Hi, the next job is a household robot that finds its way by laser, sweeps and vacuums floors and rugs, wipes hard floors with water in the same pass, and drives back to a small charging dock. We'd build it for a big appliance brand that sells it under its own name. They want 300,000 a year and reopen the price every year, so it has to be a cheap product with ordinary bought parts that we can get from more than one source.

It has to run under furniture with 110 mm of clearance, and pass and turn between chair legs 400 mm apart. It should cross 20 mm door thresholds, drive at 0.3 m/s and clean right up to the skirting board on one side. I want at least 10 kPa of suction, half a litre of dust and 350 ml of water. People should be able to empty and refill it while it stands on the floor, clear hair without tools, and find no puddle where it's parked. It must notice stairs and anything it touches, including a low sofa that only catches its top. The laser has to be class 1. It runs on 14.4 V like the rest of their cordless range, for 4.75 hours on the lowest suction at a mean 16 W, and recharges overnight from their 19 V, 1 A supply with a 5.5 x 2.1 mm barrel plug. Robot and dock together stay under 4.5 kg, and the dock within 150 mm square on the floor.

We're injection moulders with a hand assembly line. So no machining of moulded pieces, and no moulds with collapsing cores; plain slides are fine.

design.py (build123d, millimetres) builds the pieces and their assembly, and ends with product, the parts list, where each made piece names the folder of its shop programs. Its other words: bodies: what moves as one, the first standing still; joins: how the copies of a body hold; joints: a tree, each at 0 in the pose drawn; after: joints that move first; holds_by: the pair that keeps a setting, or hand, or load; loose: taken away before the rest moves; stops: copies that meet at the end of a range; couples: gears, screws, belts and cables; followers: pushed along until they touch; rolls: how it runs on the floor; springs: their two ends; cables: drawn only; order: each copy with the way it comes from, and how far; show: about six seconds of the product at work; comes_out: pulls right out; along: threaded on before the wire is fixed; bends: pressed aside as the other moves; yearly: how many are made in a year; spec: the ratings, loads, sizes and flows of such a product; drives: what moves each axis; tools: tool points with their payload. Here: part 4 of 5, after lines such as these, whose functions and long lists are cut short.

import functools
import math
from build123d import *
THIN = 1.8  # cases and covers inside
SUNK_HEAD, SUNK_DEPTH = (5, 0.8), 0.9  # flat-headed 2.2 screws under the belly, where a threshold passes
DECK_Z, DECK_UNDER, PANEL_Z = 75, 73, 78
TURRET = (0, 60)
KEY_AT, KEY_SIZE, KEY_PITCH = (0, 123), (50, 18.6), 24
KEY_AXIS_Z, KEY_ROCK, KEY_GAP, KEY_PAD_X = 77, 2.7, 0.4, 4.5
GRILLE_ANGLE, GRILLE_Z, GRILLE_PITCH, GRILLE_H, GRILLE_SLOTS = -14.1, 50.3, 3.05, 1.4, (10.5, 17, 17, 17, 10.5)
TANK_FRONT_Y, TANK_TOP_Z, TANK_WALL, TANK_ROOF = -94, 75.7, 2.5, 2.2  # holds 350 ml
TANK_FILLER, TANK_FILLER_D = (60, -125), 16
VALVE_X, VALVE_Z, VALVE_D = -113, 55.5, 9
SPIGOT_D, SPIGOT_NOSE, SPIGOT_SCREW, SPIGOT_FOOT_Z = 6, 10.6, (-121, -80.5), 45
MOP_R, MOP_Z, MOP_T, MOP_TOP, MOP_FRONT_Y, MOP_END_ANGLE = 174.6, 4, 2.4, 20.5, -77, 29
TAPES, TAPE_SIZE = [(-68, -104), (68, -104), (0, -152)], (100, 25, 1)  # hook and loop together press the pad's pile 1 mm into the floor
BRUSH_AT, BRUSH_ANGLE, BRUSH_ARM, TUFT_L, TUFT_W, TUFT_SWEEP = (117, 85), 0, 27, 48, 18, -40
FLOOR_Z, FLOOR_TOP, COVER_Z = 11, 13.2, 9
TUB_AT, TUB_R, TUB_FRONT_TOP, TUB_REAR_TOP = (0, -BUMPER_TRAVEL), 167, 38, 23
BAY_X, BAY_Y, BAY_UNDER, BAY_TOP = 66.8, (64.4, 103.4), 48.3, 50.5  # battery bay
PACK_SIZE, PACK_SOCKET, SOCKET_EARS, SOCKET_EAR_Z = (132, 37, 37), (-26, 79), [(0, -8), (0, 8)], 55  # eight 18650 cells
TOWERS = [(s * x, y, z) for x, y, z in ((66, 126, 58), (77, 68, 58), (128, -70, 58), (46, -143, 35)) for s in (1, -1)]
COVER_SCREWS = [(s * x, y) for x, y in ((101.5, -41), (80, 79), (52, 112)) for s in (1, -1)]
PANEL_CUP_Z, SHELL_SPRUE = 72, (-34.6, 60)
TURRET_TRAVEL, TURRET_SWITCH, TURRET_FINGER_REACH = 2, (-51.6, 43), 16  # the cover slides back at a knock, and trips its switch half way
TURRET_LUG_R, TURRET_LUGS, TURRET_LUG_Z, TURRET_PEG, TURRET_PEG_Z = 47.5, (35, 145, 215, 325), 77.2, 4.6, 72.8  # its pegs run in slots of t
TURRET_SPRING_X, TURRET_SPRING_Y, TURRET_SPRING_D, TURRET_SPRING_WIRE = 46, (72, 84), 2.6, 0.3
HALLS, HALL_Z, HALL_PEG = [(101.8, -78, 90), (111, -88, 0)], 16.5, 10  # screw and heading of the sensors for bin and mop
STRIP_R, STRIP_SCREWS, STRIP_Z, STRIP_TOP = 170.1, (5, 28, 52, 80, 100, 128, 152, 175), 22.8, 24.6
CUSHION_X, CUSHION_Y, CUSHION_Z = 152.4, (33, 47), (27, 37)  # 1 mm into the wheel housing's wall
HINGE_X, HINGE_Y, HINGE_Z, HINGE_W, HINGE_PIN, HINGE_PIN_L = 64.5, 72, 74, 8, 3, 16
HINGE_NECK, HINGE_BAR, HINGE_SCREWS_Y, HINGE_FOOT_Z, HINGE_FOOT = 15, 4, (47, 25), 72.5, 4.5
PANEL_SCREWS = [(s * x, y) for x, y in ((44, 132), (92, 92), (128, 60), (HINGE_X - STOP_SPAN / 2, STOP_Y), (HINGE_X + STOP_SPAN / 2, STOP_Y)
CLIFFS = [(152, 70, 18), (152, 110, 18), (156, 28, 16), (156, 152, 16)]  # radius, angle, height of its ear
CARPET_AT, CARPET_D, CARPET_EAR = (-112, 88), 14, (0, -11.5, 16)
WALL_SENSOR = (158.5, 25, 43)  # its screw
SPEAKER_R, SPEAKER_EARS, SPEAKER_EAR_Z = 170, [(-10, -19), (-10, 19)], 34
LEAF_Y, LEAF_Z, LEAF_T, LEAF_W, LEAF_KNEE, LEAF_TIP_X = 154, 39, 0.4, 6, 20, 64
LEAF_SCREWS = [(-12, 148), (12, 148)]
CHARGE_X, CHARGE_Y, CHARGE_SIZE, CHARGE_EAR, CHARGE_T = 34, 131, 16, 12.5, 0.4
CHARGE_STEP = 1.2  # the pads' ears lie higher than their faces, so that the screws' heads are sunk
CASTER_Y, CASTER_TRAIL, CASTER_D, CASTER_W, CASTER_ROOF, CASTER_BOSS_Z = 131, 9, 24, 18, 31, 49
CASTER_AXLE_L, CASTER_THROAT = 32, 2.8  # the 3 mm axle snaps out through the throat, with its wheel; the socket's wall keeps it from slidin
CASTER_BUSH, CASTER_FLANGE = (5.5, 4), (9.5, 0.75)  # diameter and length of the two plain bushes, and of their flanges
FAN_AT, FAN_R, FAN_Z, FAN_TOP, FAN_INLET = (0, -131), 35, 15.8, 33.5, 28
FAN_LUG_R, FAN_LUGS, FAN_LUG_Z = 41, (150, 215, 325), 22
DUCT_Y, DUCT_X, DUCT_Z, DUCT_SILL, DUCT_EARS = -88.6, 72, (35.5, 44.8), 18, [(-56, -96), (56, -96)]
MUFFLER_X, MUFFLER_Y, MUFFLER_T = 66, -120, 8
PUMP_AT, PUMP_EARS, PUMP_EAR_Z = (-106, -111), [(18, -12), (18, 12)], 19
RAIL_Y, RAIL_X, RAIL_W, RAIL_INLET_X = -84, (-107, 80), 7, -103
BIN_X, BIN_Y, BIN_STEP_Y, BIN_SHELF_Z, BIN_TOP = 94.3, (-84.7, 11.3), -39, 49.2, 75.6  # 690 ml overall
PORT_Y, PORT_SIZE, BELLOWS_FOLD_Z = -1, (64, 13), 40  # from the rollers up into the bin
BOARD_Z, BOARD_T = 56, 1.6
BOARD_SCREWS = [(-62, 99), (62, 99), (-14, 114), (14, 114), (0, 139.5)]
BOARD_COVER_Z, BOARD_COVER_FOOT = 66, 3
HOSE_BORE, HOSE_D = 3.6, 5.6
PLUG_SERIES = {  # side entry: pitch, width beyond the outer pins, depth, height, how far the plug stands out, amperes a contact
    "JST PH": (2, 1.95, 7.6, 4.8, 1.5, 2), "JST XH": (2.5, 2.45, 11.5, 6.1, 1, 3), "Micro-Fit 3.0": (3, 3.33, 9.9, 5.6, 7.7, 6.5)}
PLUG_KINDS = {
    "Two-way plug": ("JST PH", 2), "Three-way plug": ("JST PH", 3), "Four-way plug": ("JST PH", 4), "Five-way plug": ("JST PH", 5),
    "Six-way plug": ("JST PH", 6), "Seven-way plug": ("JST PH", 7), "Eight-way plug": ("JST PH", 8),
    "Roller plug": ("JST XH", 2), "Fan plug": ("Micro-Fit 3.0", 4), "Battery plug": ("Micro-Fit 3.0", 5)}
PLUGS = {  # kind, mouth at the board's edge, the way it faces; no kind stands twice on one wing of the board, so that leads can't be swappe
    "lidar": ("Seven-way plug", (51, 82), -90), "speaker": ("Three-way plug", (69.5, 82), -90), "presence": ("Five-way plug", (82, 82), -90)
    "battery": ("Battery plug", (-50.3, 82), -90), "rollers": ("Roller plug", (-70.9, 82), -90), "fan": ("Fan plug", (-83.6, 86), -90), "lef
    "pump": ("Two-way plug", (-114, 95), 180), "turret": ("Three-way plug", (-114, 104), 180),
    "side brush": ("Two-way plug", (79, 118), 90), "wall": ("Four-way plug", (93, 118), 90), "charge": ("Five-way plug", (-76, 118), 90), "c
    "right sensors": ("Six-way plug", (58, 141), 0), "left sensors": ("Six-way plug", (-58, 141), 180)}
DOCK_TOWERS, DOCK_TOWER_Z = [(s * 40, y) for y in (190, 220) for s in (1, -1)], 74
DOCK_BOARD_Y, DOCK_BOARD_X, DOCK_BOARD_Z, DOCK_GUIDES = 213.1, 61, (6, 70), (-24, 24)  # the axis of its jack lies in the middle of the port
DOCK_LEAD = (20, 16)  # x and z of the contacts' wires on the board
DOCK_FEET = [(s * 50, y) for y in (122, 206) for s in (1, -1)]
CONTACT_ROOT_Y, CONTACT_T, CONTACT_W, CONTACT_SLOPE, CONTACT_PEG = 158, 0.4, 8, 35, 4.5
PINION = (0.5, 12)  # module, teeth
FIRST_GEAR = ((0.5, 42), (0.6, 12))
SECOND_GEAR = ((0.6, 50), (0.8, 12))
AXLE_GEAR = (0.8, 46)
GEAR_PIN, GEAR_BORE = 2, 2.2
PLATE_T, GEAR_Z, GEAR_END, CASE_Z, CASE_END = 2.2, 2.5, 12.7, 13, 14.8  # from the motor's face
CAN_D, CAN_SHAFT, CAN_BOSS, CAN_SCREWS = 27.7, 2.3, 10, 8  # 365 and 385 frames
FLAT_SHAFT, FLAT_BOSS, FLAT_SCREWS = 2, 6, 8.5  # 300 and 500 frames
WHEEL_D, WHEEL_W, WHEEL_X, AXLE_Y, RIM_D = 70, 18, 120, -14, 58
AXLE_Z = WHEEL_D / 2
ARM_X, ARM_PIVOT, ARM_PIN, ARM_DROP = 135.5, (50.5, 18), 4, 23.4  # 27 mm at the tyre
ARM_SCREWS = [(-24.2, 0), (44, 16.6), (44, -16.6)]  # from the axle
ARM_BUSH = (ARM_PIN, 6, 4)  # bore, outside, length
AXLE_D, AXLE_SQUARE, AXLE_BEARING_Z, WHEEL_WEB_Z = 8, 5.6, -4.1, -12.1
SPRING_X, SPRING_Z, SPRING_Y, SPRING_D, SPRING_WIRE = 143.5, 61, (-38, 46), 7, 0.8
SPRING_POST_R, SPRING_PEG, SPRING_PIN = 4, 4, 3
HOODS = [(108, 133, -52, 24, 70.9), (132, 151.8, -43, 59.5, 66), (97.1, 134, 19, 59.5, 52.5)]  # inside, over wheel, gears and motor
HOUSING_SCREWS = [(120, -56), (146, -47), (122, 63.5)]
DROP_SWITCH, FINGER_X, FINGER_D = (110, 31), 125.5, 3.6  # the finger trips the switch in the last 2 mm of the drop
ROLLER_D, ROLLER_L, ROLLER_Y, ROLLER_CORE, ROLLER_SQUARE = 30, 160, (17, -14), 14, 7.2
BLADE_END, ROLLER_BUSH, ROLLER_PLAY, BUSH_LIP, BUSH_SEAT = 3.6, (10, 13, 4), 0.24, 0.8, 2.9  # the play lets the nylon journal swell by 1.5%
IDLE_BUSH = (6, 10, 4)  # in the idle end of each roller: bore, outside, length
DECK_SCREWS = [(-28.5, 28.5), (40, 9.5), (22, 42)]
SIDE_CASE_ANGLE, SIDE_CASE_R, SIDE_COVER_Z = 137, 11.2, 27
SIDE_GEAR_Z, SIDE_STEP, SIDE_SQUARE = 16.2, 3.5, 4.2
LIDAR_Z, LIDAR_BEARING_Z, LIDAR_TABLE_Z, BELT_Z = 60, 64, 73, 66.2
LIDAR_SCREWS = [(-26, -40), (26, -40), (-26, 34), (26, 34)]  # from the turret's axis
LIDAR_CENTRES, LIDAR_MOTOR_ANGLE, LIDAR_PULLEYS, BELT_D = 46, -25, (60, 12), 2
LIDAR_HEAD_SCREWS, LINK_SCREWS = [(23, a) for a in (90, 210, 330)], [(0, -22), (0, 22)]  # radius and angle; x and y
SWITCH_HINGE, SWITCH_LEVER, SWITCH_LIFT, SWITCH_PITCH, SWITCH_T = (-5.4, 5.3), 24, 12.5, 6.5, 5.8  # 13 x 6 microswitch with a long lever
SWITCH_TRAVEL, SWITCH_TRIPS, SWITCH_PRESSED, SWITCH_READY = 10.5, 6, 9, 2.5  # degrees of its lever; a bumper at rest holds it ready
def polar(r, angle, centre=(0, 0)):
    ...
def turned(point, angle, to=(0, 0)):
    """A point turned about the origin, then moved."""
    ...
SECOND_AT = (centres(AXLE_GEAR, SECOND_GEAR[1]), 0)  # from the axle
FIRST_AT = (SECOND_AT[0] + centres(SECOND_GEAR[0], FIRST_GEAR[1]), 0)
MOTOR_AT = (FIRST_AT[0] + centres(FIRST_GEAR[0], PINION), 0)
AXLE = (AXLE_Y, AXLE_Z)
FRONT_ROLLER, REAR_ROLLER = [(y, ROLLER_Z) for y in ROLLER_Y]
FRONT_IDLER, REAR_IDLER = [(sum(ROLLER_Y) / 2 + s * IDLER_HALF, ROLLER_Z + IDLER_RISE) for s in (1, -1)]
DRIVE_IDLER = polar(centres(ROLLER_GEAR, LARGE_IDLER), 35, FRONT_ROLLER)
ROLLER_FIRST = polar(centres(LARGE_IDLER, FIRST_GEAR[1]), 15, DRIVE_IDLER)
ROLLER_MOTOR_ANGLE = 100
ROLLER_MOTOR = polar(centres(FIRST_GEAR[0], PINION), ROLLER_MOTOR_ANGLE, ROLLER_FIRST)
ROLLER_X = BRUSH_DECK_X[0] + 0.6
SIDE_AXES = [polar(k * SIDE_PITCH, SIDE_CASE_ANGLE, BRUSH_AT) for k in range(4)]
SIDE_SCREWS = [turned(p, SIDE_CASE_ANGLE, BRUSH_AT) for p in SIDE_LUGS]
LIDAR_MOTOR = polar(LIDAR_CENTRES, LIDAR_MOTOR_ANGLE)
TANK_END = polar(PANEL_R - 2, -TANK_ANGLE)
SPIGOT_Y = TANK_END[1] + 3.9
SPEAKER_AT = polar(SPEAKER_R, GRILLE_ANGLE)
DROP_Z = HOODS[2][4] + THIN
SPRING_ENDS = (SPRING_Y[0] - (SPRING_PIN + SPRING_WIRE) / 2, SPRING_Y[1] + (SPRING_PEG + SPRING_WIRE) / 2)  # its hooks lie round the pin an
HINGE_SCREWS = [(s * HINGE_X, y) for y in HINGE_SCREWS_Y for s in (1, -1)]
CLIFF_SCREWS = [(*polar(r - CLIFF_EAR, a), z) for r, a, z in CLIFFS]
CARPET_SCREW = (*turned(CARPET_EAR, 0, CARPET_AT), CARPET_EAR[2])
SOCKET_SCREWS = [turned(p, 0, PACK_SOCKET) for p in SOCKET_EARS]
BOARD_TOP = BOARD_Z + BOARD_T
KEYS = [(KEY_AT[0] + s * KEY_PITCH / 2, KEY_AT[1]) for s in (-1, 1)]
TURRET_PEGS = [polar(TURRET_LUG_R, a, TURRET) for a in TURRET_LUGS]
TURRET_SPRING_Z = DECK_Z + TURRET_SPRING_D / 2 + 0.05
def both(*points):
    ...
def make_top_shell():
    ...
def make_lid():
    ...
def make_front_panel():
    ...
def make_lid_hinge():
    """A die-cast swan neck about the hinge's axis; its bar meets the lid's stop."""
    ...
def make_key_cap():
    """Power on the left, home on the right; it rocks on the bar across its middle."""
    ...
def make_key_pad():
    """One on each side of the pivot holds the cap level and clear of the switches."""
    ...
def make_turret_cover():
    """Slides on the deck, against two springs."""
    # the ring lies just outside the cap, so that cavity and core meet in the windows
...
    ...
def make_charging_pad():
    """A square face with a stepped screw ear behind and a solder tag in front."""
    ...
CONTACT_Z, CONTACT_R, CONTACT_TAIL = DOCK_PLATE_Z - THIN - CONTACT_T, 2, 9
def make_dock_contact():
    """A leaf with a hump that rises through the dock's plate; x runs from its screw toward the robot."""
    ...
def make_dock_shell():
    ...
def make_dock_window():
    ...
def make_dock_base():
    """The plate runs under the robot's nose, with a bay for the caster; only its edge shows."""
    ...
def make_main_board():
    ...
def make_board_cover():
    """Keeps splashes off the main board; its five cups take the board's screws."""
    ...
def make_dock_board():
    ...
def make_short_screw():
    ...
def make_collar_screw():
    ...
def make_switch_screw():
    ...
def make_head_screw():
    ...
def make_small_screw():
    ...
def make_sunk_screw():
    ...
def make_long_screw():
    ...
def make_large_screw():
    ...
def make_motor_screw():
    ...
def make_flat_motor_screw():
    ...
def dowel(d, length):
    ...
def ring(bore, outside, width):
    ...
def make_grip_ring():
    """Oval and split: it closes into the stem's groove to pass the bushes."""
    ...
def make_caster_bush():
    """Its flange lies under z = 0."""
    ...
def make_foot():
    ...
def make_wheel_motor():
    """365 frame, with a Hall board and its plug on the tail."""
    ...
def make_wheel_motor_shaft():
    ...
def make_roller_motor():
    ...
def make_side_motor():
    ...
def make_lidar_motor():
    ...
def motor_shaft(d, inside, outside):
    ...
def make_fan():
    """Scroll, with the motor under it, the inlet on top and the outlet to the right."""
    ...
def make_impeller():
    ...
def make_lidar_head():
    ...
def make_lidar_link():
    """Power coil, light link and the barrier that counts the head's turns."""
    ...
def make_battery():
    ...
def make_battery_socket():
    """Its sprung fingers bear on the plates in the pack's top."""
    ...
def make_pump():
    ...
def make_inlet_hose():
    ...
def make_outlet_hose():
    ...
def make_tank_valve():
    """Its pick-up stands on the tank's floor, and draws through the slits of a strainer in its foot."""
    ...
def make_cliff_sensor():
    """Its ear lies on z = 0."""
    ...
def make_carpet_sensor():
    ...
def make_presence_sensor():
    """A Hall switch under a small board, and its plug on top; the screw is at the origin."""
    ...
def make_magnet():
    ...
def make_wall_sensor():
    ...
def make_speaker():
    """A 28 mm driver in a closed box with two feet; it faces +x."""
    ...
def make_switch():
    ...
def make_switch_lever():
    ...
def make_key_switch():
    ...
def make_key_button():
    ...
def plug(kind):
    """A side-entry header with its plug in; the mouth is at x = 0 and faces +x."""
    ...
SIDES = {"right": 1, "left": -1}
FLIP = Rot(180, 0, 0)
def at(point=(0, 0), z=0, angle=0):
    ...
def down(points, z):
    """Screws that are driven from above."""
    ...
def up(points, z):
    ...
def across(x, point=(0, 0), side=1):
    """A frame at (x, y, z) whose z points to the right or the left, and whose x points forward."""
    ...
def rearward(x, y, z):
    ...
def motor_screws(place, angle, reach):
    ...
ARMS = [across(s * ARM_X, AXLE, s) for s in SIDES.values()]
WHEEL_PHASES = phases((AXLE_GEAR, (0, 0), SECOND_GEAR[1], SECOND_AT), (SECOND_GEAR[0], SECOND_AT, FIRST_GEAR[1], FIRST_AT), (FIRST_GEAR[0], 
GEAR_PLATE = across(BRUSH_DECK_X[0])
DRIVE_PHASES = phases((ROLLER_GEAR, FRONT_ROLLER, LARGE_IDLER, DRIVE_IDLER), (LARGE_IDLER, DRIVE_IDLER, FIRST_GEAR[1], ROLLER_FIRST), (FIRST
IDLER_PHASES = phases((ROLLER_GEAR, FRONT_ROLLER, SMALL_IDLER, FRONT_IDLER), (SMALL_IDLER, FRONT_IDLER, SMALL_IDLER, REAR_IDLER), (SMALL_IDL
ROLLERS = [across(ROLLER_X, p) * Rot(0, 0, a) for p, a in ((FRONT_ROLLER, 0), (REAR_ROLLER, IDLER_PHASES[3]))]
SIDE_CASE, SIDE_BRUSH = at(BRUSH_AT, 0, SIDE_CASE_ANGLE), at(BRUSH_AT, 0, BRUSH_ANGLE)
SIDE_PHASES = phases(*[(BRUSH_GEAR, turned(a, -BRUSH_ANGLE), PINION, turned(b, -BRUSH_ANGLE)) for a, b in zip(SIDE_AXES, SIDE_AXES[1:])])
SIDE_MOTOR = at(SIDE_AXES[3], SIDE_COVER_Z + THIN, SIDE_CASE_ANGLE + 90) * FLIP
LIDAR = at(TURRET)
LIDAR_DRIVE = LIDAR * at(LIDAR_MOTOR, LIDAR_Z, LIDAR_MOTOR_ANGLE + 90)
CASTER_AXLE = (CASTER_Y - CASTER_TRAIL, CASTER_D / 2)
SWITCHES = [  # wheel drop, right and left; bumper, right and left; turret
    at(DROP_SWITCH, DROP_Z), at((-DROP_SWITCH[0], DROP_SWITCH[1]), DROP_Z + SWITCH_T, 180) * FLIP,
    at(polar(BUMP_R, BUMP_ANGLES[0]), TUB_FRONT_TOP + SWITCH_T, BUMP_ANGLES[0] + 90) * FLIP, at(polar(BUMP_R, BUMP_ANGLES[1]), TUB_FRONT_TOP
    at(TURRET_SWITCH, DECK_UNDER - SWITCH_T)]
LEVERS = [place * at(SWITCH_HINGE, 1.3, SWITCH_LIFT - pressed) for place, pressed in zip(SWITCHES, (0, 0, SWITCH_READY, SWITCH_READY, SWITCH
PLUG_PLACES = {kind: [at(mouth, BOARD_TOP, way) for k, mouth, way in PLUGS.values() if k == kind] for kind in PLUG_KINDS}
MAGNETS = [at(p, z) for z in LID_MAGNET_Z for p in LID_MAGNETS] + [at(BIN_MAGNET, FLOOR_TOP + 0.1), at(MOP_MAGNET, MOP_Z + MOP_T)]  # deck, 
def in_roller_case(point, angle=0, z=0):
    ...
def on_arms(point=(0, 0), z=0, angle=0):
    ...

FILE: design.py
def by_side(job, places):
    return {f"{side} {job}": [arm * p for p in places] for side, arm in zip(SIDES, ARMS)}


FASTENERS = {
    "Short screw": {"bumper spring": down(LEAF_SCREWS, LEAF_Z + LEAF_T), "dock contacts": up(both((CHARGE_X, CONTACT_ROOT_Y)), CONTACT_Z)},
    "Collar screw": {"turret cover": up(TURRET_PEGS, TURRET_PEG_Z)},
    "Small screw": {
        **by_side("gearcase", up(ARM_SCREWS, 0)),
        "roller gearcase": [in_roller_case(DECK_SCREWS[2], z=PLATE_T + 2)],
        "wall sensor": down([WALL_SENSOR], WALL_SENSOR[2] + 1.6),
        "speaker": down([turned(p, GRILLE_ANGLE, SPEAKER_AT) for p in SPEAKER_EARS], SPEAKER_EAR_Z + 2),
        "pump": down([turned(p, 0, PUMP_AT) for p in PUMP_EARS], PUMP_EAR_Z + 2),
        "fan": down([polar(FAN_LUG_R, a, FAN_AT) for a in FAN_LUGS], FAN_LUG_Z + 2),
        "duct": down(DUCT_EARS, DUCT_Z[0] + 2.1),
        "lidar": down([turned(p, 0, TURRET) for p in LIDAR_SCREWS], LIDAR_Z + 2),
        "spigot": down([SPIGOT_SCREW], SPIGOT_FOOT_Z + 2),
        "presence sensors": down(HALLS, HALL_Z + BOARD_T),
        "floor sensors": [at(p, p[2] + 2) for p in CLIFF_SCREWS + [CARPET_SCREW]],
        "battery socket": down(SOCKET_SCREWS, SOCKET_EAR_Z + 2),
        "lidar link": up([turned(p, 0, TURRET) for p in LINK_SCREWS], LIDAR_Z - 1.6),
        "front panel": up(PANEL_SCREWS, PANEL_CUP_Z - THIN),
        "bumper strip": up([polar(STRIP_R, a) for a in STRIP_SCREWS], STRIP_Z)},
    "Sunk screw": {
        "charging pads": up(both((CHARGE_X, CHARGE_Y - CHARGE_EAR)), COVER_Z - CHARGE_T + CHARGE_STEP),
        "bottom cover": up(COVER_SCREWS, COVER_Z + SUNK_DEPTH)},
    "Switch screw": {
        **{f"{side} drop switch": down([(s * switch_holes(DROP_SWITCH, 180)[1][0], DROP_SWITCH[1])], DROP_Z + SWITCH_T) for side, s in SIDES.items()},
        "turret switch": up(switch_holes(TURRET_SWITCH, 180)[1:], DECK_UNDER - SWITCH_T),
        "bumper switches": down([screw_at for _, screw_at in BUMP_HOLES], TUB_FRONT_TOP + SWITCH_T)},
    "Long screw": {
        "hinges": up(HINGE_SCREWS, HINGE_FOOT_Z - HINGE_FOOT),
        "gear plate": [in_roller_case(p, z=PLATE_T + 2) for p in DECK_SCREWS[:2]],
        "side gearcase": down(SIDE_SCREWS, SIDE_COVER_Z + THIN),
        "board": down(BOARD_SCREWS, BOARD_TOP + BOARD_COVER_FOOT)},
    "Large screw": {
        **by_side("wheel", up([(0, 0)], WHEEL_WEB_Z - 2)),
        "wheel housings": up(both(*HOUSING_SCREWS), FLOOR_Z),
        "top shell": [at(t, t[2] - 2) * FLIP for t in TOWERS],
        "dock": up(DOCK_TOWERS, DOCK_TOWER_Z - 2)},
    "Motor screw": {
        **by_side("motor", down(motor_screws(MOTOR_AT, 90, CAN_SCREWS), PLATE_T)),
        "roller motor": [in_roller_case(p, z=PLATE_T) for p in motor_screws(ROLLER_MOTOR, ROLLER_MOTOR_ANGLE + 90, CAN_SCREWS)]},
    "Flat motor screw": {
        "side motor": up(motor_screws(SIDE_AXES[3], SIDE_CASE_ANGLE + 90, FLAT_SCREWS), SIDE_COVER_Z),
        "lidar motor": down(motor_screws(turned(LIDAR_MOTOR, 0, TURRET), LIDAR_MOTOR_ANGLE + 90, FLAT_SCREWS), LIDAR_Z + 2)},
    "Head screw": {"lidar head": up([polar(*p, TURRET) for p in LIDAR_HEAD_SCREWS], LIDAR_BEARING_Z + 7)},
    "Gear pin": {
        **by_side("gear pins", down([FIRST_AT, SECOND_AT], 0.4)),
        "roller pins": [in_roller_case(p, z=0.4) for p in ROLLER_PINS],
        "side pins": down(SIDE_AXES[1:3], FLOOR_TOP + 0.8)}}
FASTENED = {name: [(job, place) for job, places in jobs.items() for place in places] for name, jobs in FASTENERS.items()}


def fasteners(*jobs):
    return [f"{name}-{k + 1}" for name, copies in FASTENED.items() for k, (job, _) in enumerate(copies) if job in jobs]


if __name__ == "__main__":
    assembly = Compound(children=[
        at() * make_chassis(),  # Chassis-1
        at() * make_top_shell(),  # Top shell-1
        at() * make_lid(),  # Lid-1

        *[across(s * HINGE_X, (HINGE_Y, HINGE_Z)) * make_lid_hinge() for s in (1, -1)],  # Lid hinge
        at() * make_front_panel(),  # Front panel-1
        at(KEY_AT, KEY_AXIS_Z) * make_key_cap(),  # Key cap-1
        *[at(p, DECK_Z) * make_key_pad() for p in both((KEY_PAD_X, KEY_AT[1]))],  # Key pad
        LIDAR * make_turret_cover(),  # Turret cover-1
        *[rearward(s * TURRET_SPRING_X, TURRET_SPRING_Y[1], TURRET_SPRING_Z) * make_turret_spring() for s in (1, -1)],  # Turret spring
        at() * make_bumper(),  # Bumper-1
        at() * make_side_window(),  # Side window-1
        at() * make_front_window(),  # Front window-1
        at() * make_bumper_strip(),  # Bumper strip-1
        *[place * make_bumper_cushion() for place in (at(z=CUSHION_Z[0]), at(z=CUSHION_Z[1], angle=180) * FLIP)],  # Bumper cushion
        at() * make_bumper_spring(),  # Bumper spring-1
        at() * make_bottom_cover(),  # Bottom cover-1
        at() * make_tank(),  # Tank-1
        at() * make_tank_top(),  # Tank top-1
        at(TANK_FILLER, TANK_TOP_Z - 1.6) * make_tank_plug(),  # Tank plug-1
        rearward(VALVE_X, TANK_END[1] + 0.1, VALVE_Z) * make_tank_valve(),  # Tank valve-1
        rearward(VALVE_X, SPIGOT_Y, VALVE_Z) * make_water_spigot(),  # Water spigot-1
        across(VALVE_X) * make_inlet_hose(),  # Inlet hose-1
        across(RAIL_INLET_X) * make_outlet_hose(),  # Outlet hose-1
        at(PUMP_AT) * make_pump(),  # Pump-1
        at() * make_water_rail(),  # Water rail-1
        at() * make_mop_holder(),  # Mop holder-1
        at() * make_mop_pad(),  # Mop pad-1
        *[at(p, MOP_Z - TAPE_SIZE[2]) * make_mop_tape() for p in TAPES],  # Mop tape

        at() * make_right_wheel_housing(),  # Right wheel housing-1
        at() * make_left_wheel_housing(),  # Left wheel housing-1
        across(ARM_X, AXLE) * make_right_arm(),  # Right arm-1
        across(-ARM_X, AXLE) * make_left_arm(),  # Left arm-1
        *[across(s * (HOODS[1][1] + 2.4), ARM_PIVOT, -s) * dowel(ARM_PIN, 60) for s in (1, -1)],  # Arm pin
        *[across(s * (HOODS[2][0] + 0.4), ARM_PIVOT, s) * ring(*ARM_BUSH) for s in (1, -1)],  # Arm bush
        *[across(s * (HOODS[1][1] + 2.4), (SPRING_Y[0], SPRING_Z), -s) * dowel(SPRING_PIN, 18) for s in (1, -1)],  # Spring pin
        *[rearward(s * SPRING_X, SPRING_ENDS[1], SPRING_Z) * Rot(0, 0, 90) * make_wheel_spring() for s in (1, -1)],  # Wheel spring
        *[arm * at(MOTOR_AT, 0, 90 * s) * make_wheel_motor() for arm, s in zip(ARMS, SIDES.values())],  # Wheel motor
        *[place * make_wheel_motor_shaft() for place in on_arms(MOTOR_AT)],  # Wheel motor shaft
        *[place * make_motor_pinion() for place in on_arms(MOTOR_AT, GEAR_Z, WHEEL_PHASES[3]) + [in_roller_case(ROLLER_MOTOR, DRIVE_PHASES[3], GEAR_Z)]],  # Motor pinion
        *[place * make_first_gear() for place in on_arms(FIRST_AT, 0, WHEEL_PHASES[2]) + [in_roller_case(ROLLER_FIRST, DRIVE_PHASES[2])]],  # First gear
        *[place * make_second_gear() for place in on_arms(SECOND_AT, 0, WHEEL_PHASES[1])],  # Second gear
        *[place * make_axle_gear() for place in ARMS],  # Axle gear
        *[place * ring(AXLE_D, 10.6, 5) for place in on_arms(z=AXLE_BEARING_Z)],  # Axle bearing inner ring
        *[place * ring(11, 16, 5) for place in on_arms(z=AXLE_BEARING_Z)],  # Axle bearing outer ring
        *[place * make_wheel_gearcase() for place in ARMS],  # Wheel gearcase
        *[place * make_wheel() for place in ARMS],  # Wheel
        *[place * make_tyre() for place in ARMS],  # Tyre
        at((0, CASTER_Y)) * make_caster_fork(),  # Caster fork-1
        at((0, CASTER_Y), CASTER_D + 1.5) * make_caster_stem(),  # Caster stem-1
        at((0, CASTER_Y), CASTER_BOSS_Z + CASTER_FLANGE[1] + 0.175) * make_grip_ring(),  # Caster clip-1
        *[place * make_caster_bush() for place in down([(0, CASTER_Y)], CASTER_ROOF) + up([(0, CASTER_Y)], CASTER_BOSS_Z)],  # Caster bush
        across(0, CASTER_AXLE) * make_caster_wheel(),  # Caster wheel-1
        across(-CASTER_AXLE_L / 2, CASTER_AXLE) * dowel(3, CASTER_AXLE_L),  # Caster axle-1

        at() * make_brush_deck(),  # Brush deck-1
        at() * make_brush_guard(),  # Brush guard-1
        Pos(ROLLER_X) * make_scraper_lip(),  # Scraper lip-1
        at((0, PORT_Y)) * make_bellows(),  # Bellows-1
        GEAR_PLATE * make_roller_gear_plate(),  # Roller gear plate-1
        GEAR_PLATE * make_roller_gearcase(),  # Roller gearcase-1
        in_roller_case(ROLLER_MOTOR, ROLLER_MOTOR_ANGLE + 90) * make_roller_motor(),  # Roller motor-1
        in_roller_case(ROLLER_MOTOR) * motor_shaft(CAN_SHAFT, 37.8, 12),  # Roller motor shaft-1
        in_roller_case(DRIVE_IDLER, DRIVE_PHASES[1]) * make_large_idler(),  # Large idler-1
        *[in_roller_case(p, a) * make_small_idler() for p, a in zip((FRONT_IDLER, REAR_IDLER), IDLER_PHASES[1:])],  # Small idler
        *[in_roller_case(p, a) * make_roller_gear() for p, a in zip((FRONT_ROLLER, REAR_ROLLER), IDLER_PHASES[::3])],  # Roller gear
        *[in_roller_case(p, z=BUSH_LIP) * ring(*ROLLER_BUSH) for p in (FRONT_ROLLER, REAR_ROLLER)],  # Roller bush
        *[place * make_roller_core() for place in ROLLERS],  # Roller core
        *[place * Pos(0, 0, ROLLER_L - IDLE_BUSH[2]) * ring(*IDLE_BUSH) for place in ROLLERS],  # Idle bush
        ROLLERS[0] * make_front_roller(),  # Front roller-1
        ROLLERS[1] * make_rear_roller(),  # Rear roller-1
        *[ROLLERS[0] * Rot(0, 0, a) * make_bristle_strip() for a in (0, 120, 240)],  # Bristle strip
        *[across(ROLLER_X + ROLLER_L + 0.3, p) * make_roller_cap() for p in (FRONT_ROLLER, REAR_ROLLER)],  # Roller cap

        SIDE_CASE * make_side_gearcase(),  # Side gearcase-1
        SIDE_CASE * make_side_gear_cover(),  # Side gear cover-1
        at(BRUSH_AT, FLOOR_Z + 0.2) * ring(6, 10, 4),  # Side bush-1
        at(BRUSH_AT, FLOOR_Z - 0.5) * ring(6, 12, 0.7),  # Felt seal-1
        SIDE_MOTOR * make_side_motor(),  # Side motor-1
        SIDE_MOTOR * motor_shaft(FLAT_SHAFT, 19.5, 8),  # Side motor shaft-1
        at(SIDE_AXES[3], SIDE_GEAR_Z + 2 * SIDE_STEP - 0.7, BRUSH_ANGLE + SIDE_PHASES[3]) * make_side_pinion(),  # Side pinion-1
        *[at(SIDE_AXES[k + 1], SIDE_GEAR_Z + k * SIDE_STEP, BRUSH_ANGLE + SIDE_PHASES[k + 1]) * make_side_gear() for k in (0, 1)],  # Side gear
        SIDE_BRUSH * make_side_output_gear(),  # Side output gear-1
        SIDE_BRUSH * make_side_brush(),  # Side brush-1
        *[SIDE_BRUSH * place * make_tuft() for place in tuft_places()],  # Bristle tuft

        LIDAR * make_lidar_base(),  # Lidar base-1
        LIDAR * make_lidar_link(),  # Lidar link-1
        at(TURRET, LIDAR_BEARING_Z) * ring(20, 23.8, 7),  # Lidar bearing inner ring-1
        at(TURRET, LIDAR_BEARING_Z) * ring(24.2, 32, 7),  # Lidar bearing outer ring-1
        LIDAR * make_lidar_turntable(),  # Lidar turntable-1
        LIDAR * make_lidar_head(),  # Lidar head-1
        LIDAR_DRIVE * make_lidar_motor(),  # Lidar motor-1
        LIDAR_DRIVE * motor_shaft(FLAT_SHAFT, 12.3, 8),  # Lidar motor shaft-1
        LIDAR * at(LIDAR_MOTOR, BELT_Z) * make_lidar_pulley(),  # Lidar pulley-1
        at(TURRET, BELT_Z, LIDAR_MOTOR_ANGLE) * make_lidar_belt(),  # Lidar belt-1

        at() * make_dust_bin(),  # Dust bin-1
        at() * make_bin_cover(),  # Bin cover-1
        at(z=BIN_TOP - 3) * make_bin_seal(),  # Bin seal-1
        at() * make_filter(),  # Filter-1
        GASKET_FACE.location * make_filter_gasket(),  # Filter gasket-1
        at() * make_fan_duct(),  # Fan duct-1
        at(FAN_AT, FAN_TOP) * make_fan_gasket(),  # Fan gasket-1
        at(FAN_AT) * make_fan(),  # Fan-1
        at(FAN_AT) * make_impeller(),  # Impeller-1
        at(FAN_AT, FLOOR_TOP) * make_fan_seat(),  # Fan seat-1
        across(MUFFLER_X, ((DUCT_Y - 2 + MUFFLER_Y) / 2, (FLOOR_TOP + DUCT_Z[1]) / 2)) * make_exhaust_foam(),  # Exhaust foam-1

        at(z=BOARD_Z) * make_main_board(),  # Main board-1
        at() * make_board_cover(),  # Board cover-1
        *[at(p, BOARD_TOP) * make_key_switch() for p in KEYS],  # Key switch
        *[at(p, BOARD_TOP) * make_key_button() for p in KEYS],  # Key button
        *[place * plug("Two-way plug") for place in PLUG_PLACES["Two-way plug"]],  # Two-way plug
        *[place * plug("Three-way plug") for place in PLUG_PLACES["Three-way plug"]],  # Three-way plug
        *[place * plug("Four-way plug") for place in PLUG_PLACES["Four-way plug"]],  # Four-way plug
        *[place * plug("Five-way plug") for place in PLUG_PLACES["Five-way plug"]],  # Five-way plug
        *[place * plug("Six-way plug") for place in PLUG_PLACES["Six-way plug"]],  # Six-way plug
        PLUG_PLACES["Seven-way plug"][0] * plug("Seven-way plug"),  # Seven-way plug-1
        *[place * plug("Eight-way plug") for place in PLUG_PLACES["Eight-way plug"]],  # Eight-way plug
        PLUG_PLACES["Roller plug"][0] * plug("Roller plug"),  # Roller plug-1
        PLUG_PLACES["Fan plug"][0] * plug("Fan plug"),  # Fan plug-1
        PLUG_PLACES["Battery plug"][0] * plug("Battery plug"),  # Battery plug-1
        at((0, sum(BAY_Y) / 2), FLOOR_Z) * make_battery(),  # Battery-1
        at(PACK_SOCKET) * make_battery_socket(),  # Battery socket-1
        *[at(p, COVER_Z - CHARGE_T) * make_charging_pad() for p in both((CHARGE_X, CHARGE_Y))],  # Charging pad
        *[place * make_switch() for place in SWITCHES],  # Microswitch
        *[place * make_switch_lever() for place in LEVERS],  # Microswitch lever
        *[at(polar(r, a), z, a - 90) * make_cliff_sensor() for r, a, z in CLIFFS],  # Cliff sensor
        at(CARPET_AT) * make_carpet_sensor(),  # Carpet sensor-1
        at(WALL_SENSOR, WALL_SENSOR[2]) * make_wall_sensor(),  # Wall sensor-1
        *[at(p, HALL_Z, p[2]) * make_presence_sensor() for p in HALLS],  # Presence sensor
        *[place * make_magnet() for place in MAGNETS],  # Magnet
        at(SPEAKER_AT, 0, GRILLE_ANGLE) * make_speaker(),  # Speaker-1

        at() * make_dock_base(),  # Dock base-1
        at() * make_dock_shell(),  # Dock shell-1
        at() * make_dock_window(),  # Dock window-1
        rearward(0, DOCK_BOARD_Y, 0) * make_dock_board(),  # Dock board-1
        *[at(p, CONTACT_Z, -90) * make_dock_contact() for p in both((CHARGE_X, CONTACT_ROOT_Y))],  # Dock contact
        *[at(p, 3) * make_foot() for p in DOCK_FEET],  # Dock foot

        *[place * make_short_screw() for _, place in FASTENED["Short screw"]],  # Short screw
        *[place * make_collar_screw() for _, place in FASTENED["Collar screw"]],  # Collar screw
        *[place * make_small_screw() for _, place in FASTENED["Small screw"]],  # Small screw
        *[place * make_sunk_screw() for _, place in FASTENED["Sunk screw"]],  # Sunk screw
        *[place * make_switch_screw() for _, place in FASTENED["Switch screw"]],  # Switch screw
        *[place * make_head_screw() for _, place in FASTENED["Head screw"]],  # Head screw
        *[place * make_long_screw() for _, place in FASTENED["Long screw"]],  # Long screw
        *[place * make_large_screw() for _, place in FASTENED["Large screw"]],  # Large screw
        *[place * make_motor_screw() for _, place in FASTENED["Motor screw"]],  # Motor screw
        *[place * make_flat_motor_screw() for _, place in FASTENED["Flat motor screw"]],  # Flat motor screw
        *[place * dowel(GEAR_PIN, 14) for _, place in FASTENED["Gear pin"]],  # Gear pin
    ])


# ================================================================ the product
X, Y, Z = [1, 0, 0], [0, 1, 0], [0, 0, 1]
WHITE, BLACK, GREY, IVORY = "#f4f4f4 plastic", "#1c1c1e plastic", "#8f9194 plastic", "#ece6d6 plastic"
ABOVE, BELOW, AHEAD, BEHIND, RIGHT, LEFT = Z, [0, 0, -1], Y, [0, -1, 0], X, [-1, 0, 0]


def made(material, finish, *names, **words):
    return {name: {"folder": name.lower().replace(" ", "_"), "material": material, "finish": finish, **words} for name in names}


def unit(sold_as, finish, material, grams, **words):
    return {"bought": sold_as, "finish": finish, "material": material, "grams": grams, **words}


def tapped(d, pitch, points, z0, z1):
    return [{"male": False, "d": d, "pitch": pitch, "from": [*p, z0], "to": [*p, z1]} for p in points]


def can_motor(name, sold_as, grams, rotor_grams, d, pitch, reach):
    return {name: unit(sold_as, "zinc steel", "steel", grams, threads=tapped(d, pitch, both((reach, 0)), 0, -3.5)), f"{name} shaft": unit(sold_as, "steel", "steel", rotor_grams)}


def copies(name, count):
    return [f"{name}-{k + 1}" for k in range(count)]


def point(place, x=0, y=0, z=0):
    return [round(v, 3) for v in (place * Pos(x, y, z)).position]


def way(place):
    return [round(v, 4) for v in place.z_axis.direction]


def hinge(name, on, place, axis, **words):
    return {"name": name, "type": "hinge", "on": on, "moves": name, "at": list(place), "axis": axis, **words}


def mesh(follower, driver, teeth_of_driver, teeth_of_follower, *between):
    return {"follows": follower, "drive": driver, "ratio": -teeth_of_driver[1] / teeth_of_follower[1], "between": list(between)}


def put(names, side=None, travel=40, **words):
    step = {"put": [names] if isinstance(names, str) else names, **words}
    return {**step, "from": side, "travel": travel} if side else step


def drive(job, travel=15):
    """The step that drives the screws of a job, along their axis."""
    place = next(jobs[job][0] for jobs in FASTENERS.values() if job in jobs)
    return put(fasteners(job), way(place), travel)


def group(name, *steps):
    return {"group": name, "steps": list(steps)}


def wheel_module(side, n):
    """Bodies, joins, joints, couples and order of one wheel module; n is its copies' number."""
    s, frame, arm, housing = SIDES[side], ARMS[n - 1], f"{side.capitalize()} arm-1", f"{side.capitalize()} wheel housing-1"
    out, inward = [s, 0, 0], [-s, 0, 0]
    one = lambda *names: [f"{name}-{n}" for name in names]
    swing, wheel, second, first, rotor, lever = [f"{side} {body}" for body in ("arm", "wheel", "second gear", "first gear", "rotor", "drop lever")]
    return {
        "bodies": {
            swing: [arm] + one("Arm bush", "Wheel motor", "Axle bearing outer ring", "Wheel gearcase") + fasteners(f"{side} gearcase", f"{side} motor", f"{side} gear pins"),
            wheel: one("Wheel", "Tyre", "Axle gear", "Axle bearing inner ring") + fasteners(f"{side} wheel"),
            second: one("Second gear"), first: one("First gear"), rotor: one("Wheel motor shaft", "Motor pinion"), lever: one("Microswitch lever")},
        "joins": [[*one("Tyre", "Wheel"), "overmould"], [*one("Motor pinion", "Wheel motor shaft"), "press"], [*one("Axle bearing inner ring", "Axle gear"), "press"]]
        + [[copy, arm, "press"] for copy in one("Arm bush", "Axle bearing outer ring") + fasteners(f"{side} gear pins")]
        + [[copy, housing, "press"] for copy in one("Arm pin", "Spring pin")],
        "joints": [
            hinge(swing, "chassis", (s * ARM_X, *ARM_PIVOT), X, range=[0, ARM_DROP], lifted=True),
            *[hinge(body, swing, point(frame, *p), X) for body, p in ((wheel, (0, 0)), (second, SECOND_AT), (first, FIRST_AT), (rotor, MOTOR_AT))],
            hinge(lever, "chassis", point(LEVERS[n - 1]), way(LEVERS[n - 1]), range=[-SWITCH_TRAVEL, 0])],
        "stops": [{"joint": swing, "at": a, "between": [arm, housing]} for a in (0, ARM_DROP)],
        "couples": [
            mesh(second, wheel, AXLE_GEAR, SECOND_GEAR[1], *one("Second gear", "Axle gear")),
            mesh(first, second, SECOND_GEAR[0], FIRST_GEAR[1], *one("First gear", "Second gear")),
            mesh(rotor, first, FIRST_GEAR[0], PINION, *one("Motor pinion", "First gear"))],
        "followers": [{"joint": lever, "between": [*one("Microswitch lever"), arm], "toward": 1}],
        "springs": [{"copy": f"Wheel spring-{n}", "from": ["chassis", [s * SPRING_X, SPRING_ENDS[0], SPRING_Z]], "to": [swing, [s * SPRING_X, SPRING_ENDS[1], SPRING_Z]]}],
        "drives": [{"joint": wheel, "by": one("Wheel motor", "Wheel motor shaft"), "rated": 0.25, "peak": 0.5, "speed": 82 * 6}],
        "order": [
            group(f"{side} tyred wheel", put(one("Wheel")), put(one("Tyre"), in_place="poured")),
            group(f"{side} drive",
                  put(arm), put(one("Arm bush"), inward, 10), put(one("Wheel motor", "Wheel motor shaft"), inward, 60), drive(f"{side} motor"), put(one("Motor pinion"), out, 20),
                  put(one("Axle bearing inner ring", "Axle bearing outer ring"), out, 25), put(fasteners(f"{side} gear pins"), out, 20),
                  put(one("Axle gear"), out, 35), put(one("First gear"), out, 20), put(one("Second gear"), out, 20), put(one("Wheel gearcase"), out, 20),
                  drive(f"{side} gearcase"), put(f"@{side} tyred wheel", inward, 45), drive(f"{side} wheel")),
            group(f"{side} wheel module",
                  put(housing), put(f"@{side} drive", BELOW, 80), put(one("Arm pin"), out, 65), put(one("Spring pin"), out, 25), put(one("Wheel spring"), ABOVE, 20),
                  put(one("Microswitch", "Microswitch lever"), ABOVE, 25), drive(f"{side} drop switch"))]}


MODULES = [wheel_module(side, n + 1) for n, side in enumerate(SIDES)]
of_modules = lambda key: [entry for module in MODULES for entry in module[key]]
PLUG_COPIES = [copy for kind, places in PLUG_PLACES.items() for copy in copies(kind, len(places))]
DOCK = ["Dock base-1", "Dock shell-1", "Dock window-1", "Dock board-1", *copies("Dock contact", 2), *copies("Dock foot", 4), *fasteners("dock", "dock contacts")]
FAN = "brushless blower motor in its scroll, 14.4 V 60 W, 13 kPa, with driver and speed output"
MICROSWITCH = f"subminiature microswitch with {SWITCH_LEVER} mm lever, 13 x 6, 3 A, switching at {SWITCH_TRIPS} degrees"
KEY_SWITCH = "tact switch 6 x 6 x 9.5, 50 mA"
LIDAR_UNIT = "laser triangulation scanner core, 5 V 1.5 W, class 1, with inductive and optical link"


def lead(d, colour, *points, on="chassis", to=None):
    """A cable through points, smooth at each; its last point lies on the body named by "to"."""
    runs = [Vector(b) - Vector(a) for a, b in zip(points, points[1:])]
    ways = [w.normalized() for w in (runs[0], *[a / a.length ** 2 + b / b.length ** 2 for a, b in zip(runs, runs[1:])], runs[-1])]
    bodies = [on] * (len(points) - 1) + [to or on]
    return {"d": d, "finish": f"{colour} rubber", "through": [[body, [round(v, 2) for v in p], [round(v, 3) for v in w]] for body, p, w in zip(bodies, points, ways)]}


def socket(name, pin=0):
    """Two points on the way out of a plug of the main board; pin counts from its middle."""
    kind, mouth, angle = PLUGS[name]
    pitch, _, _, _, out, _ = PLUG_SERIES[PLUG_KINDS[kind][0]]
    return [(*turned((out + reach, pitch * pin), angle, mouth), BOARD_TOP + 2.8) for reach in (0, 2)]


def twin(d, name, route, *ends, pin=0, **words):
    """The red and the black core from a plug, one over the other, each to its own terminal; pin lies between their two ways."""
    return [lead(d, colour, *socket(name, pin + s / 2), *[(x, y, z + s * 0.55 * d) for x, y, z in route], *end, **words) for s, colour, end in zip((1, -1), ("red", "black"), ends)]


def tags(frame, d, length):
    """The approach to the two tags on the tail of a can motor."""
    return [[point(frame, s * 0.33 * d, 0, -length - back) for back in (3, 0)] for s in (1, -1)]


def mirrored(s, *points):
    return [(s * x, y, z) for x, y, z in points]


def terminal(n, x, back):
    """A point behind the terminal of a microswitch: common at -1, normally open at 0, normally closed at 1."""
    return point(SWITCHES[n], 5.08 * x, -5 - back, SWITCH_T / 2)

# Supply rails:
#   DOCK   19 V, 1 A from a plug-in supply that is not drawn, through the dock's fuse and contacts, the charging pads and the charge plug
#   CELLS  14.4 V pack, through its socket, two cores and two 6.5 A contacts for each pole, and a 12 A fuse; a fifth core is its thermistor's
#          A BQ24610 charges it from DOCK without the controller: pre-charge, 0.8 A, then 16.8 V, and only from 0 to 45 C
#   VBAT   from CELLS through the main MOSFET, which the power key closes and the controller holds; 7 A at full suction, 11 A with every peak at once
#          Switched off, only the charger's dividers draw, some 40 uA. A wheel at the end of its drop, or the watchdog, stops the drivers
#   +5V    step-down from VBAT or from DOCK, so that a robot with a flat pack starts on its dock; 2 A: lidar, pump, amplifier
#   +3V3   regulator from +5V, 0.5 A: controller, radio, encoders, sensors
# Loads, their drivers and leads:
#   wheel motors, 0.85 A peak    one DRV8870 H-bridge each, which limits the current and brakes by shorting; right and left wheel plugs, 2 A, with Hall encoder and drop switch
#   roller motor, 2.5 A peak     low-side MOSFET with shunt and diode; rollers plug, 3 A
#   side motor, 0.6 A peak       low-side MOSFET with shunt and diode, and a 0.25 A resettable fuse; side brush plug, 2 A
#   fan, 4.2 A, 5 A at 12 V      its own driver, with PWM in and speed out; fan plug, 6.5 A, four cores
#   pump, 0.4 A                  low-side MOSFET and diode; pump plug
#   lidar motor                  low-side MOSFET and diode; lidar plug
#   lidar scanner, 0.3 A         high-side MOSFET, and a serial input; lidar plug
#   cliff sensors, bump switches analogue and digital inputs; right and left sensors plugs
#   turret switch                input; turret plug
#   bin and mop sensors          inputs, without which fan and pump stay off; presence plug
#   wall and carpet sensors      inputs; wall and carpet plugs
#   speaker                      bridge amplifier; speaker plug
FAN_ROUTE = [(-88, 64, 60), (-92, 48, 59.5), (-100, 26, 59.5), (-103.3, 6, 56), (-103.3, -45, 42), (-102, -84, 38), (-88, -104, 37), (-62, -120, 36)]
CABLES = [
    *[lead(d, colour, *socket("battery", pin), ((socket("battery", pin)[0][0] + PACK_SOCKET[0] + x) / 2, y, 57.5), *[(PACK_SOCKET[0] + x, PACK_SOCKET[1] - back, z) for back in (8, 3.5)])
      for d, colour, pin, x, y, z in ((1.8, "red", 2, -6.6, 65.5, 54), (1.8, "red", 1, -4.4, 63.3, 54), (1.8, "black", 0, 4.4, 60.5, 53), (1.8, "black", -1, 6.6, 58.5, 53))],
    lead(1.2, "white", *socket("battery", -2), (-38, 56, 57.5),  # the thermistor's core goes to the middle pole
         *[(PACK_SOCKET[0] + x, PACK_SOCKET[1] - back, SOCKET_EAR_Z + up) for x, back, up in ((7, 8, 2.5), (3, 0.5, 3.8), (0, 0, 2))]),
    *[lead(1, colour, *socket("lidar", pin), (47 + pin, 70, 57.5), (32, 61.5 - pin, 56), (16, 58.5 - pin, 56.6), (10, 58.5 - pin, 56.6)) for colour, pin in (("red", -3), ("black", -2), ("white", -1))],
    *[lead(1, colour, *socket("lidar", pin), (54.5 + pin, 66, 57), (54.5 + pin, 57, 47), (*near, 41), *end)
      for colour, pin, near, end in zip(("red", "black"), (1, 2), ((50, 52), (48, 41)), tags(LIDAR_DRIVE, 24.4, 14.8))],
    *twin(1.1, "speaker", [(70.8, 68, 62), (78, 50, 62), (97, 28, 61), (101.5, 8, 57), (101.5, -46, 52), (110, -59, 51), (138, -58, 51)],
          *[[point(at(SPEAKER_AT, GRILLE_Z + s * 3, GRILLE_ANGLE), -back, -10) for back in (12, 7)] for s in (1, -1)], pin=0.5),
    *[lead(1.8, "grey", *socket("presence", pin), (86 + pin, 69, 60), (90 + pin, 50, 57.5), (99 + pin, 26, 57), (101.5 + pin, 12, 54), (101.5 + pin, -45, 40), *bend,
           *[(*polar(HALL_PEG / 2 + 0.5, hall[2], hall), HALL_Z + BOARD_T + z) for z in (8, 4)])
      for pin, bend, hall in zip((-1.5, 1.5), ([(101.5, -66, 34)], [(106, -66, 38), (114, -83, 34)]), HALLS)],
    *twin(1.4, "rollers", [(-70.4, 73, 59.5), (-69.6, 66.5, 55), (-60, 63, 53), (-42, 62, 53), (-30, 57, 49)], *tags(in_roller_case(ROLLER_MOTOR, ROLLER_MOTOR_ANGLE + 90), CAN_D, 42.8)[::-1], to="brush deck"),
    *twin(1.1, "pump", [(-122, 88, 61), (-119, 68, 64), (-110, 44, 68), (-100.5, 24, 66), (-99.5, 8, 62), (-99.5, -45, 48), (-100.5, -84, 42), (-88, -98, 41.5), (-68, -101, 38), (-61, -108, 30)],
          *[[(PUMP_AT[0] + 36 + back, PUMP_AT[1], 24 + s * 3) for back in (4, 0)] for s in (1, -1)]),
    *twin(1, "turret", [(-125, 96, 61), (-124, 76, 63), (-114, 52, 70), (-98, 38, 69), (-80, 32, 65.5), (-64, 29, 65)], *[[terminal(4, x, back) for back in (4, 0)] for x in (-1, 0)], pin=0.5),
    *[lead(d, colour, *socket("fan", k), (-85.6 + 1.4 * k, 71, 60.4 + 0.8 * k), *[(x, y, z + 1.6 * k) for x, y, z in FAN_ROUTE], *[(FAN_AT[0] - FAN_R - back, FAN_AT[1] + 1.8 * k, 28.5) for back in (11, 4)])
      for d, colour, k in ((1.8, "red", 1.5), (1.2, "blue", 0.5), (1.2, "yellow", -0.5), (1.8, "black", -1.5))],
    *twin(1, "side brush", [(81, 126, 57), (85, 122, 53.6)], *[[(x, y, z - 2), tip] for (x, y, z), tip in tags(SIDE_MOTOR, 32, 22)]),
    lead(2, "grey", *socket("wall"), (101, 127, 61), (115, 113, 61), (135, 87, 58), (150, 67.5, 54), *[(WALL_SENSOR[0] - x, WALL_SENSOR[1] + y, WALL_SENSOR[2] + 7) for x, y in ((2.8, 31), (2, 24))]),
    lead(2, "grey", *socket("carpet"), (-98, 128, 55), (-105, 118, 45), (-111, 94, 34), (*CARPET_AT, FLOOR_TOP + 14), (*CARPET_AT, FLOOR_TOP + 9)),
    *twin(1.3, "charge", [(-76, 129, 56), (-68, 135, 49), (-52, 133, 40)],
          [(-30, 124, 39), (0, 122, 38), (26, 126, 36), (CHARGE_X, CHARGE_Y + 8.6, 23), (CHARGE_X, CHARGE_Y + 8.6, 17.3)], [(-CHARGE_X, CHARGE_Y + 8.6, 25), (-CHARGE_X, CHARGE_Y + 8.6, 17.3)], pin=1.5),
    *[cable for k, (side, s) in enumerate(SIDES.items()) for cable in (
        *[lead(d, colour, *socket(f"{side} wheel", s * (j - 2.5)), *mirrored(s, (100.5 + 1.8 * j, 70, 65), (101 + 1.8 * j, 60, 70.5), (102 + 1.8 * j, 50, 67), (102 + 1.8 * j, 47, 54), (100.4 + 1.2 * j, AXLE_Y + MOTOR_AT[0], AXLE_Z + 12)), to=f"{side} arm")
          for d, colour, j in ((1.2, "red", -1), (1.2, "black", 0), (1.8, "grey", 1))],
        *[lead(1, "blue", *socket(f"{side} wheel", s * pin), (s * (104 + 2 * pin), 62, 61), *[(*terminal(k, x, back)[:2], DROP_Z + z) for back, z in ((-18, 9), (-6, 10.5), (-1.5, 7), (-1.5, 3.5))])
          for pin, x in ((2.5, -1), (3.5, 1))],
        *[lead(1, "blue", *socket(f"{side} sensors", -s * pin), *mirrored(s, (72, 135, 55 + pin), (88, 130, 52 + pin), (108, 114, 46 + pin), (117, 97, 42 + pin)), *[terminal(k + 2, x, back) for back in (5, 0)])
          for pin, x in ((1.5, 0), (2.5, -1))],
        lead(1.8, "white", *socket(f"{side} sensors", s * 2), *mirrored(s, (67, 145, 55), (63, 144, 42), *[(*polar(*CLIFFS[0][:2]), CLIFFS[0][2] + z) for z in (13, 7)])),
        lead(1.8, "white", *socket(f"{side} sensors"), *mirrored(s, (72, 140, 61), (90, 133, 57), (110, 118, 53), (124, 96, 50), (134, 77, 43), *[(*polar(*CLIFFS[2][:2]), CLIFFS[2][2] + z) for z in (13, 7)])))],
    *[lead(1.1, colour, *mirrored(s, (DOCK_LEAD[0], DOCK_BOARD_Y - BOARD_T, DOCK_LEAD[1]), (DOCK_LEAD[0], 206, DOCK_LEAD[1]), (DOCK_LEAD[0], 198, 8), (21, 192, 1.5), (32, 171, 1.5), (CHARGE_X, CONTACT_ROOT_Y + CONTACT_TAIL - 2.5, CONTACT_Z)), on="dock")
      for s, colour in ((1, "red"), (-1, "black"))]]

product = {
    "name": "Robot vacuum and mop with lidar and charging dock",
    "yearly": 300000,
    "pieces": {
        **made("PC-ABS", WHITE, "Top shell", "Turret cover", "Bumper", "Lid", "Front panel", "Key cap", "Dock shell", "Dock base"),
        **made("PC-ABS", BLACK, "Chassis", "Bottom cover", "Board cover", "Right wheel housing", "Left wheel housing", "Brush deck", "Roller gear plate", "Lidar base", "Water rail", "Fan duct"),
        **made("ABS", BLACK, "Bumper strip", "Wheel", "Brush guard", "Roller core", "Side gearcase", "Lidar turntable"),
        **made("acetal (POM)", BLACK, "Wheel gearcase", "Roller gearcase"),
        **made("ABS", "#e9eaec plastic", "Tank", "Tank top", "Water spigot"),
        **made("zinc", "zinc", "Lid hinge"),
        **made("ABS", GREY, "Mop holder"),
        **made("PC", "#101012 plastic", "Side window", "Front window", "Dock window"),
        **made("PC", "clear", "Dust bin", "Bin cover"),
        **made("PA6-GF30", BLACK, "Right arm", "Left arm"),
        **made("PA6", BLACK, "Caster fork", "Side gear cover"),
        **made("PA6", IVORY, "First gear", "Axle gear", "Roller gear", "Side gear"),
        **made("acetal (POM)", WHITE, "Motor pinion", "Side pinion", "Second gear", "Large idler", "Small idler", "Side output gear", "Lidar pulley", "Roller cap", "Caster wheel"),
        **made("TPE", "#3a3a3c rubber", "Tyre"),
        **made("TPU", "#55575a rubber", "Front roller", "Rear roller", "Side brush"),
        **made("silicone", "#c9cacc rubber", "Tank plug"),
        **made("silicone", "black rubber", "Bellows", flexible=True),
        **made("foam", "#2a2a2a foam", "Filter gasket", "Fan gasket", "Bin seal", "Key pad", "Bumper cushion", "Exhaust foam"),
        **made("rubber EPDM", "black rubber", "Fan seat", "Scraper lip"),
        **made("fabric", "#e6e6e6 fabric", "Mop pad"),
        **made("stainless spring steel 301", "stainless steel", "Bumper spring", flexible=True),
        **made("spring steel", "zinc steel", "Wheel spring"),
        **made("stainless steel 304", "stainless steel", "Turret spring"),
        **made("brass C260", "nickel", "Charging pad"),
        **made("phosphor bronze", "nickel", "Dock contact", flexible=True),
        **made("cold-heading steel C10C", "zinc steel", "Caster stem"),
        **made("FR4", "green", "Main board", "Dock board"),
        **can_motor("Wheel motor", "DC motor 365 frame, 14.4 V 5 W, 4600 rpm, 6 mN m, knurled shaft, with Hall encoder", 58, 4, 2.5, 0.45, CAN_SCREWS),
        **can_motor("Roller motor", "DC motor 385 frame, 14.4 V 15 W, 9000 rpm, 12 mN m, knurled shaft", 73, 2, 2.5, 0.45, CAN_SCREWS),
        **can_motor("Side motor", "DC motor 500 frame, 14.4 V 2 W, 6400 rpm, 2 mN m, knurled shaft", 44, 0.7, 2, 0.4, FLAT_SCREWS),
        **can_motor("Lidar motor", "DC motor 300 frame, 5 V 0.3 W, 1500 rpm, 0.6 mN m, knurled shaft", 21, 0.5, 2, 0.4, FLAT_SCREWS),
        "Fan": unit(FAN, BLACK, "PA6-GF30", 150),
        "Impeller": unit(FAN, GREY, "PA6-GF30", 20),
        "Lidar head": unit(LIDAR_UNIT, BLACK, "PC", 70, threads=tapped(2, 0.4, [polar(*p) for p in LIDAR_HEAD_SCREWS], LIDAR_TABLE_Z, LIDAR_TABLE_Z + 5)),
        "Lidar link": unit(LIDAR_UNIT, BLACK, "PC", 10),
        "Lidar belt": unit("round belt 2 x 200, NBR", "black rubber", "rubber NBR", 1),  # stretched by 9% on its pulleys
        "Pump": unit("diaphragm water pump with anti-drip valve, 5 V 2 W", GREY, "PP", 32),
        **{f"{end} hose": unit("silicone hose 3.6 x 5.6", "#dfe3e6 rubber", "silicone", grams, tube=HOSE_D) for end, grams in (("Inlet", 1.4), ("Outlet", 0.5))},
        "Tank valve": unit("self-closing tank valve with lip seal, pick-up and strainer, 9 mm", WHITE, "ABS", 2),
        "Filter": unit("pleated HEPA filter 138 x 48, in a frame with a soft sealing rim", WHITE, "PP", 18),
        "Battery": unit("lithium-ion pack 4S2P 18650, 14.4 V 5800 mAh, with protection, thermistor, contact plates, key and pull ribbon", "#2f6db5 plastic", "PVC", 400),
        "Battery socket": unit("three-pole sprung battery contact block, 15 A", BLACK, "PA6", 2),
        "Cliff sensor": unit("infrared reflective cliff sensor, 3.3 V 20 mA", "#101012 plastic", "PC", 3),
        "Carpet sensor": unit("ultrasonic carpet sensor 14 mm, 3.3 V 10 mA", BLACK, "ABS", 4),
        "Wall sensor": unit("infrared wall distance sensor, 3.3 V 30 mA", BLACK, "PC", 4),
        "Presence sensor": unit("Hall switch on a board with plug, 3.3 V 2 mA, switching at 1.5 mT", "green", "FR4", 0.6),
        "Speaker": unit("speaker 28 mm in a closed box, 8 ohm 1 W", BLACK, "ABS", 14),
        "Microswitch": unit(MICROSWITCH, BLACK, "PA6", 0.8),
        "Microswitch lever": unit(MICROSWITCH, "stainless steel", "stainless steel", 0.1),
        "Key switch": unit(KEY_SWITCH, BLACK, "PA6", 0.3),
        "Key button": unit(KEY_SWITCH, BLACK, "PA6", 0.1),
        **{kind: unit(f"{series} {ways}-way side-entry header with plug, {PLUG_SERIES[series][5]} A a contact", IVORY, "PA6", 0.04 * ways * PLUG_SERIES[series][0] ** 2)
           for kind, (series, ways) in PLUG_KINDS.items()},
        "Bristle strip": unit("nylon strip brush 149 x 6.5", WHITE, "PA6", 1, flexible=True),
        "Bristle tuft": unit("nylon bristle tuft 52 long", "#77797c plastic", "PA6", 0.4, flexible=True),
        "Roller bush": unit("sintered bronze bush 10 x 13 x 4", "bronze", "sintered bronze", 1.5),
        "Arm bush": unit("sintered bronze bush 4 x 6 x 4", "bronze", "sintered bronze", 0.4),
        "Caster bush": unit("self-lubricating flanged plain bush 4 x 5.5 x 4, flange 9.5, friction 0.15", GREY, "acetal (POM)", 0.12),
        "Caster axle": unit("steel pin 3 x 32", "steel", "steel", 1.8),
        "Caster clip": unit("split spring grip ring for a 4 mm caster stem", "stainless steel", "stainless spring steel 301", 0.02, flexible=True),
        **dict.fromkeys(("Side bush", "Idle bush"), unit("sintered bronze bush 6 x 10 x 4", "bronze", "sintered bronze", 1.4)),
        **{name: unit(f"steel pin {size}, knurled at one end", "steel", "steel", grams) for name, size, grams in (
            ("Spring pin", "3 x 18", 1), ("Arm pin", "4 x 60", 5.9), ("Gear pin", "2 x 14", 0.35))},
        "Mop tape": unit("low-profile hook-and-loop tape 100 x 25, both halves", "#e6e6e6 fabric", "fabric", 1.2),
        "Collar screw": unit("thread-forming screw 2.2 x 4.5 with a 7 mm washer head", "zinc steel", "steel", 0.3,
                             threads=[{"male": True, "d": 2.2, "pitch": -0.8, "from": [0, 0, 0], "to": [0, 0, -4.5]}]),
        "Sunk screw": unit("thread-forming screw 2.2 x 6.5 with a flat 5 x 0.8 head", "zinc steel", "steel", 0.3,
                           threads=[{"male": True, "d": 2.2, "pitch": -0.8, "from": [0, 0, 0], "to": [0, 0, -6.5]}]),
        "Felt seal": unit("felt washer 6 x 12 x 0.7", "white felt", "felt", 0.1),
        **{f"Axle bearing {half} ring": {"bought": "BEARING 688"} for half in ("inner", "outer")},
        **{f"Lidar bearing {half} ring": {"bought": "BEARING 6804"} for half in ("inner", "outer")},
        **{name: {"bought": size} for name, size in {
            "Switch screw": "TAPPING 2x10", "Head screw": "ISO7045 M2x6", "Magnet": "MAGNET 6x2", "Dock foot": "FOOT 10x3",
            "Short screw": "TAPPING 2.2x5", "Small screw": "TAPPING 2.2x6.5", "Long screw": "TAPPING 2.2x9.5", "Large screw": "TAPPING 2.9x9.5",
            "Motor screw": "ISO7045 M2.5x5", "Flat motor screw": "ISO7045 M2x4"}.items()}},
    "bodies": {
        "chassis": ["Chassis-1"],
        **{name: parts for module in MODULES for name, parts in module["bodies"].items()},
        "caster": ["Caster fork-1", "Caster stem-1", "Caster clip-1", "Caster axle-1"],
        "caster wheel": ["Caster wheel-1"],
        "brush deck": ["Brush deck-1", "Brush guard-1", "Scraper lip-1", "Roller gear plate-1", "Roller gearcase-1", "Roller motor-1", *copies("Roller bush", 2), *copies("Roller cap", 2),
                       *fasteners("roller gearcase", "gear plate", "roller motor", "roller pins")],
        "front roller": ["Roller gear-1", "Roller core-1", "Idle bush-1", "Front roller-1", *copies("Bristle strip", 3)],
        "rear roller": ["Roller gear-2", "Roller core-2", "Idle bush-2", "Rear roller-1"],
        "front idler": ["Small idler-1"], "rear idler": ["Small idler-2"], "large idler": ["Large idler-1"], "roller first gear": ["First gear-3"],
        "roller rotor": ["Roller motor shaft-1", "Motor pinion-3"],
        "side brush": ["Side output gear-1", "Side brush-1", *copies("Bristle tuft", 3)],
        "side second gear": ["Side gear-1"], "side first gear": ["Side gear-2"], "side rotor": ["Side motor shaft-1", "Side pinion-1"],
        "lidar": ["Lidar turntable-1", "Lidar head-1", "Lidar bearing outer ring-1", *fasteners("lidar head")],
        "lidar rotor": ["Lidar motor shaft-1", "Lidar pulley-1"],
        "fan": ["Impeller-1"],
        "lid": ["Lid-1", "Magnet-3", "Magnet-4", *copies("Lid hinge", 2), *fasteners("hinges")],
        "bin": ["Dust bin-1", "Bin cover-1", "Bin seal-1", "Filter-1", "Magnet-5"],
        "dock": DOCK,
        "bumper": ["Bumper-1", "Side window-1", "Front window-1", "Bumper strip-1", *copies("Bumper cushion", 2), *fasteners("bumper strip")],
        "right bumper lever": ["Microswitch lever-3"], "left bumper lever": ["Microswitch lever-4"],
        "turret": ["Turret cover-1", *fasteners("turret cover")], "turret lever": ["Microswitch lever-5"],
        "keys": ["Key cap-1"], "power button": ["Key button-1"], "home button": ["Key button-2"]},
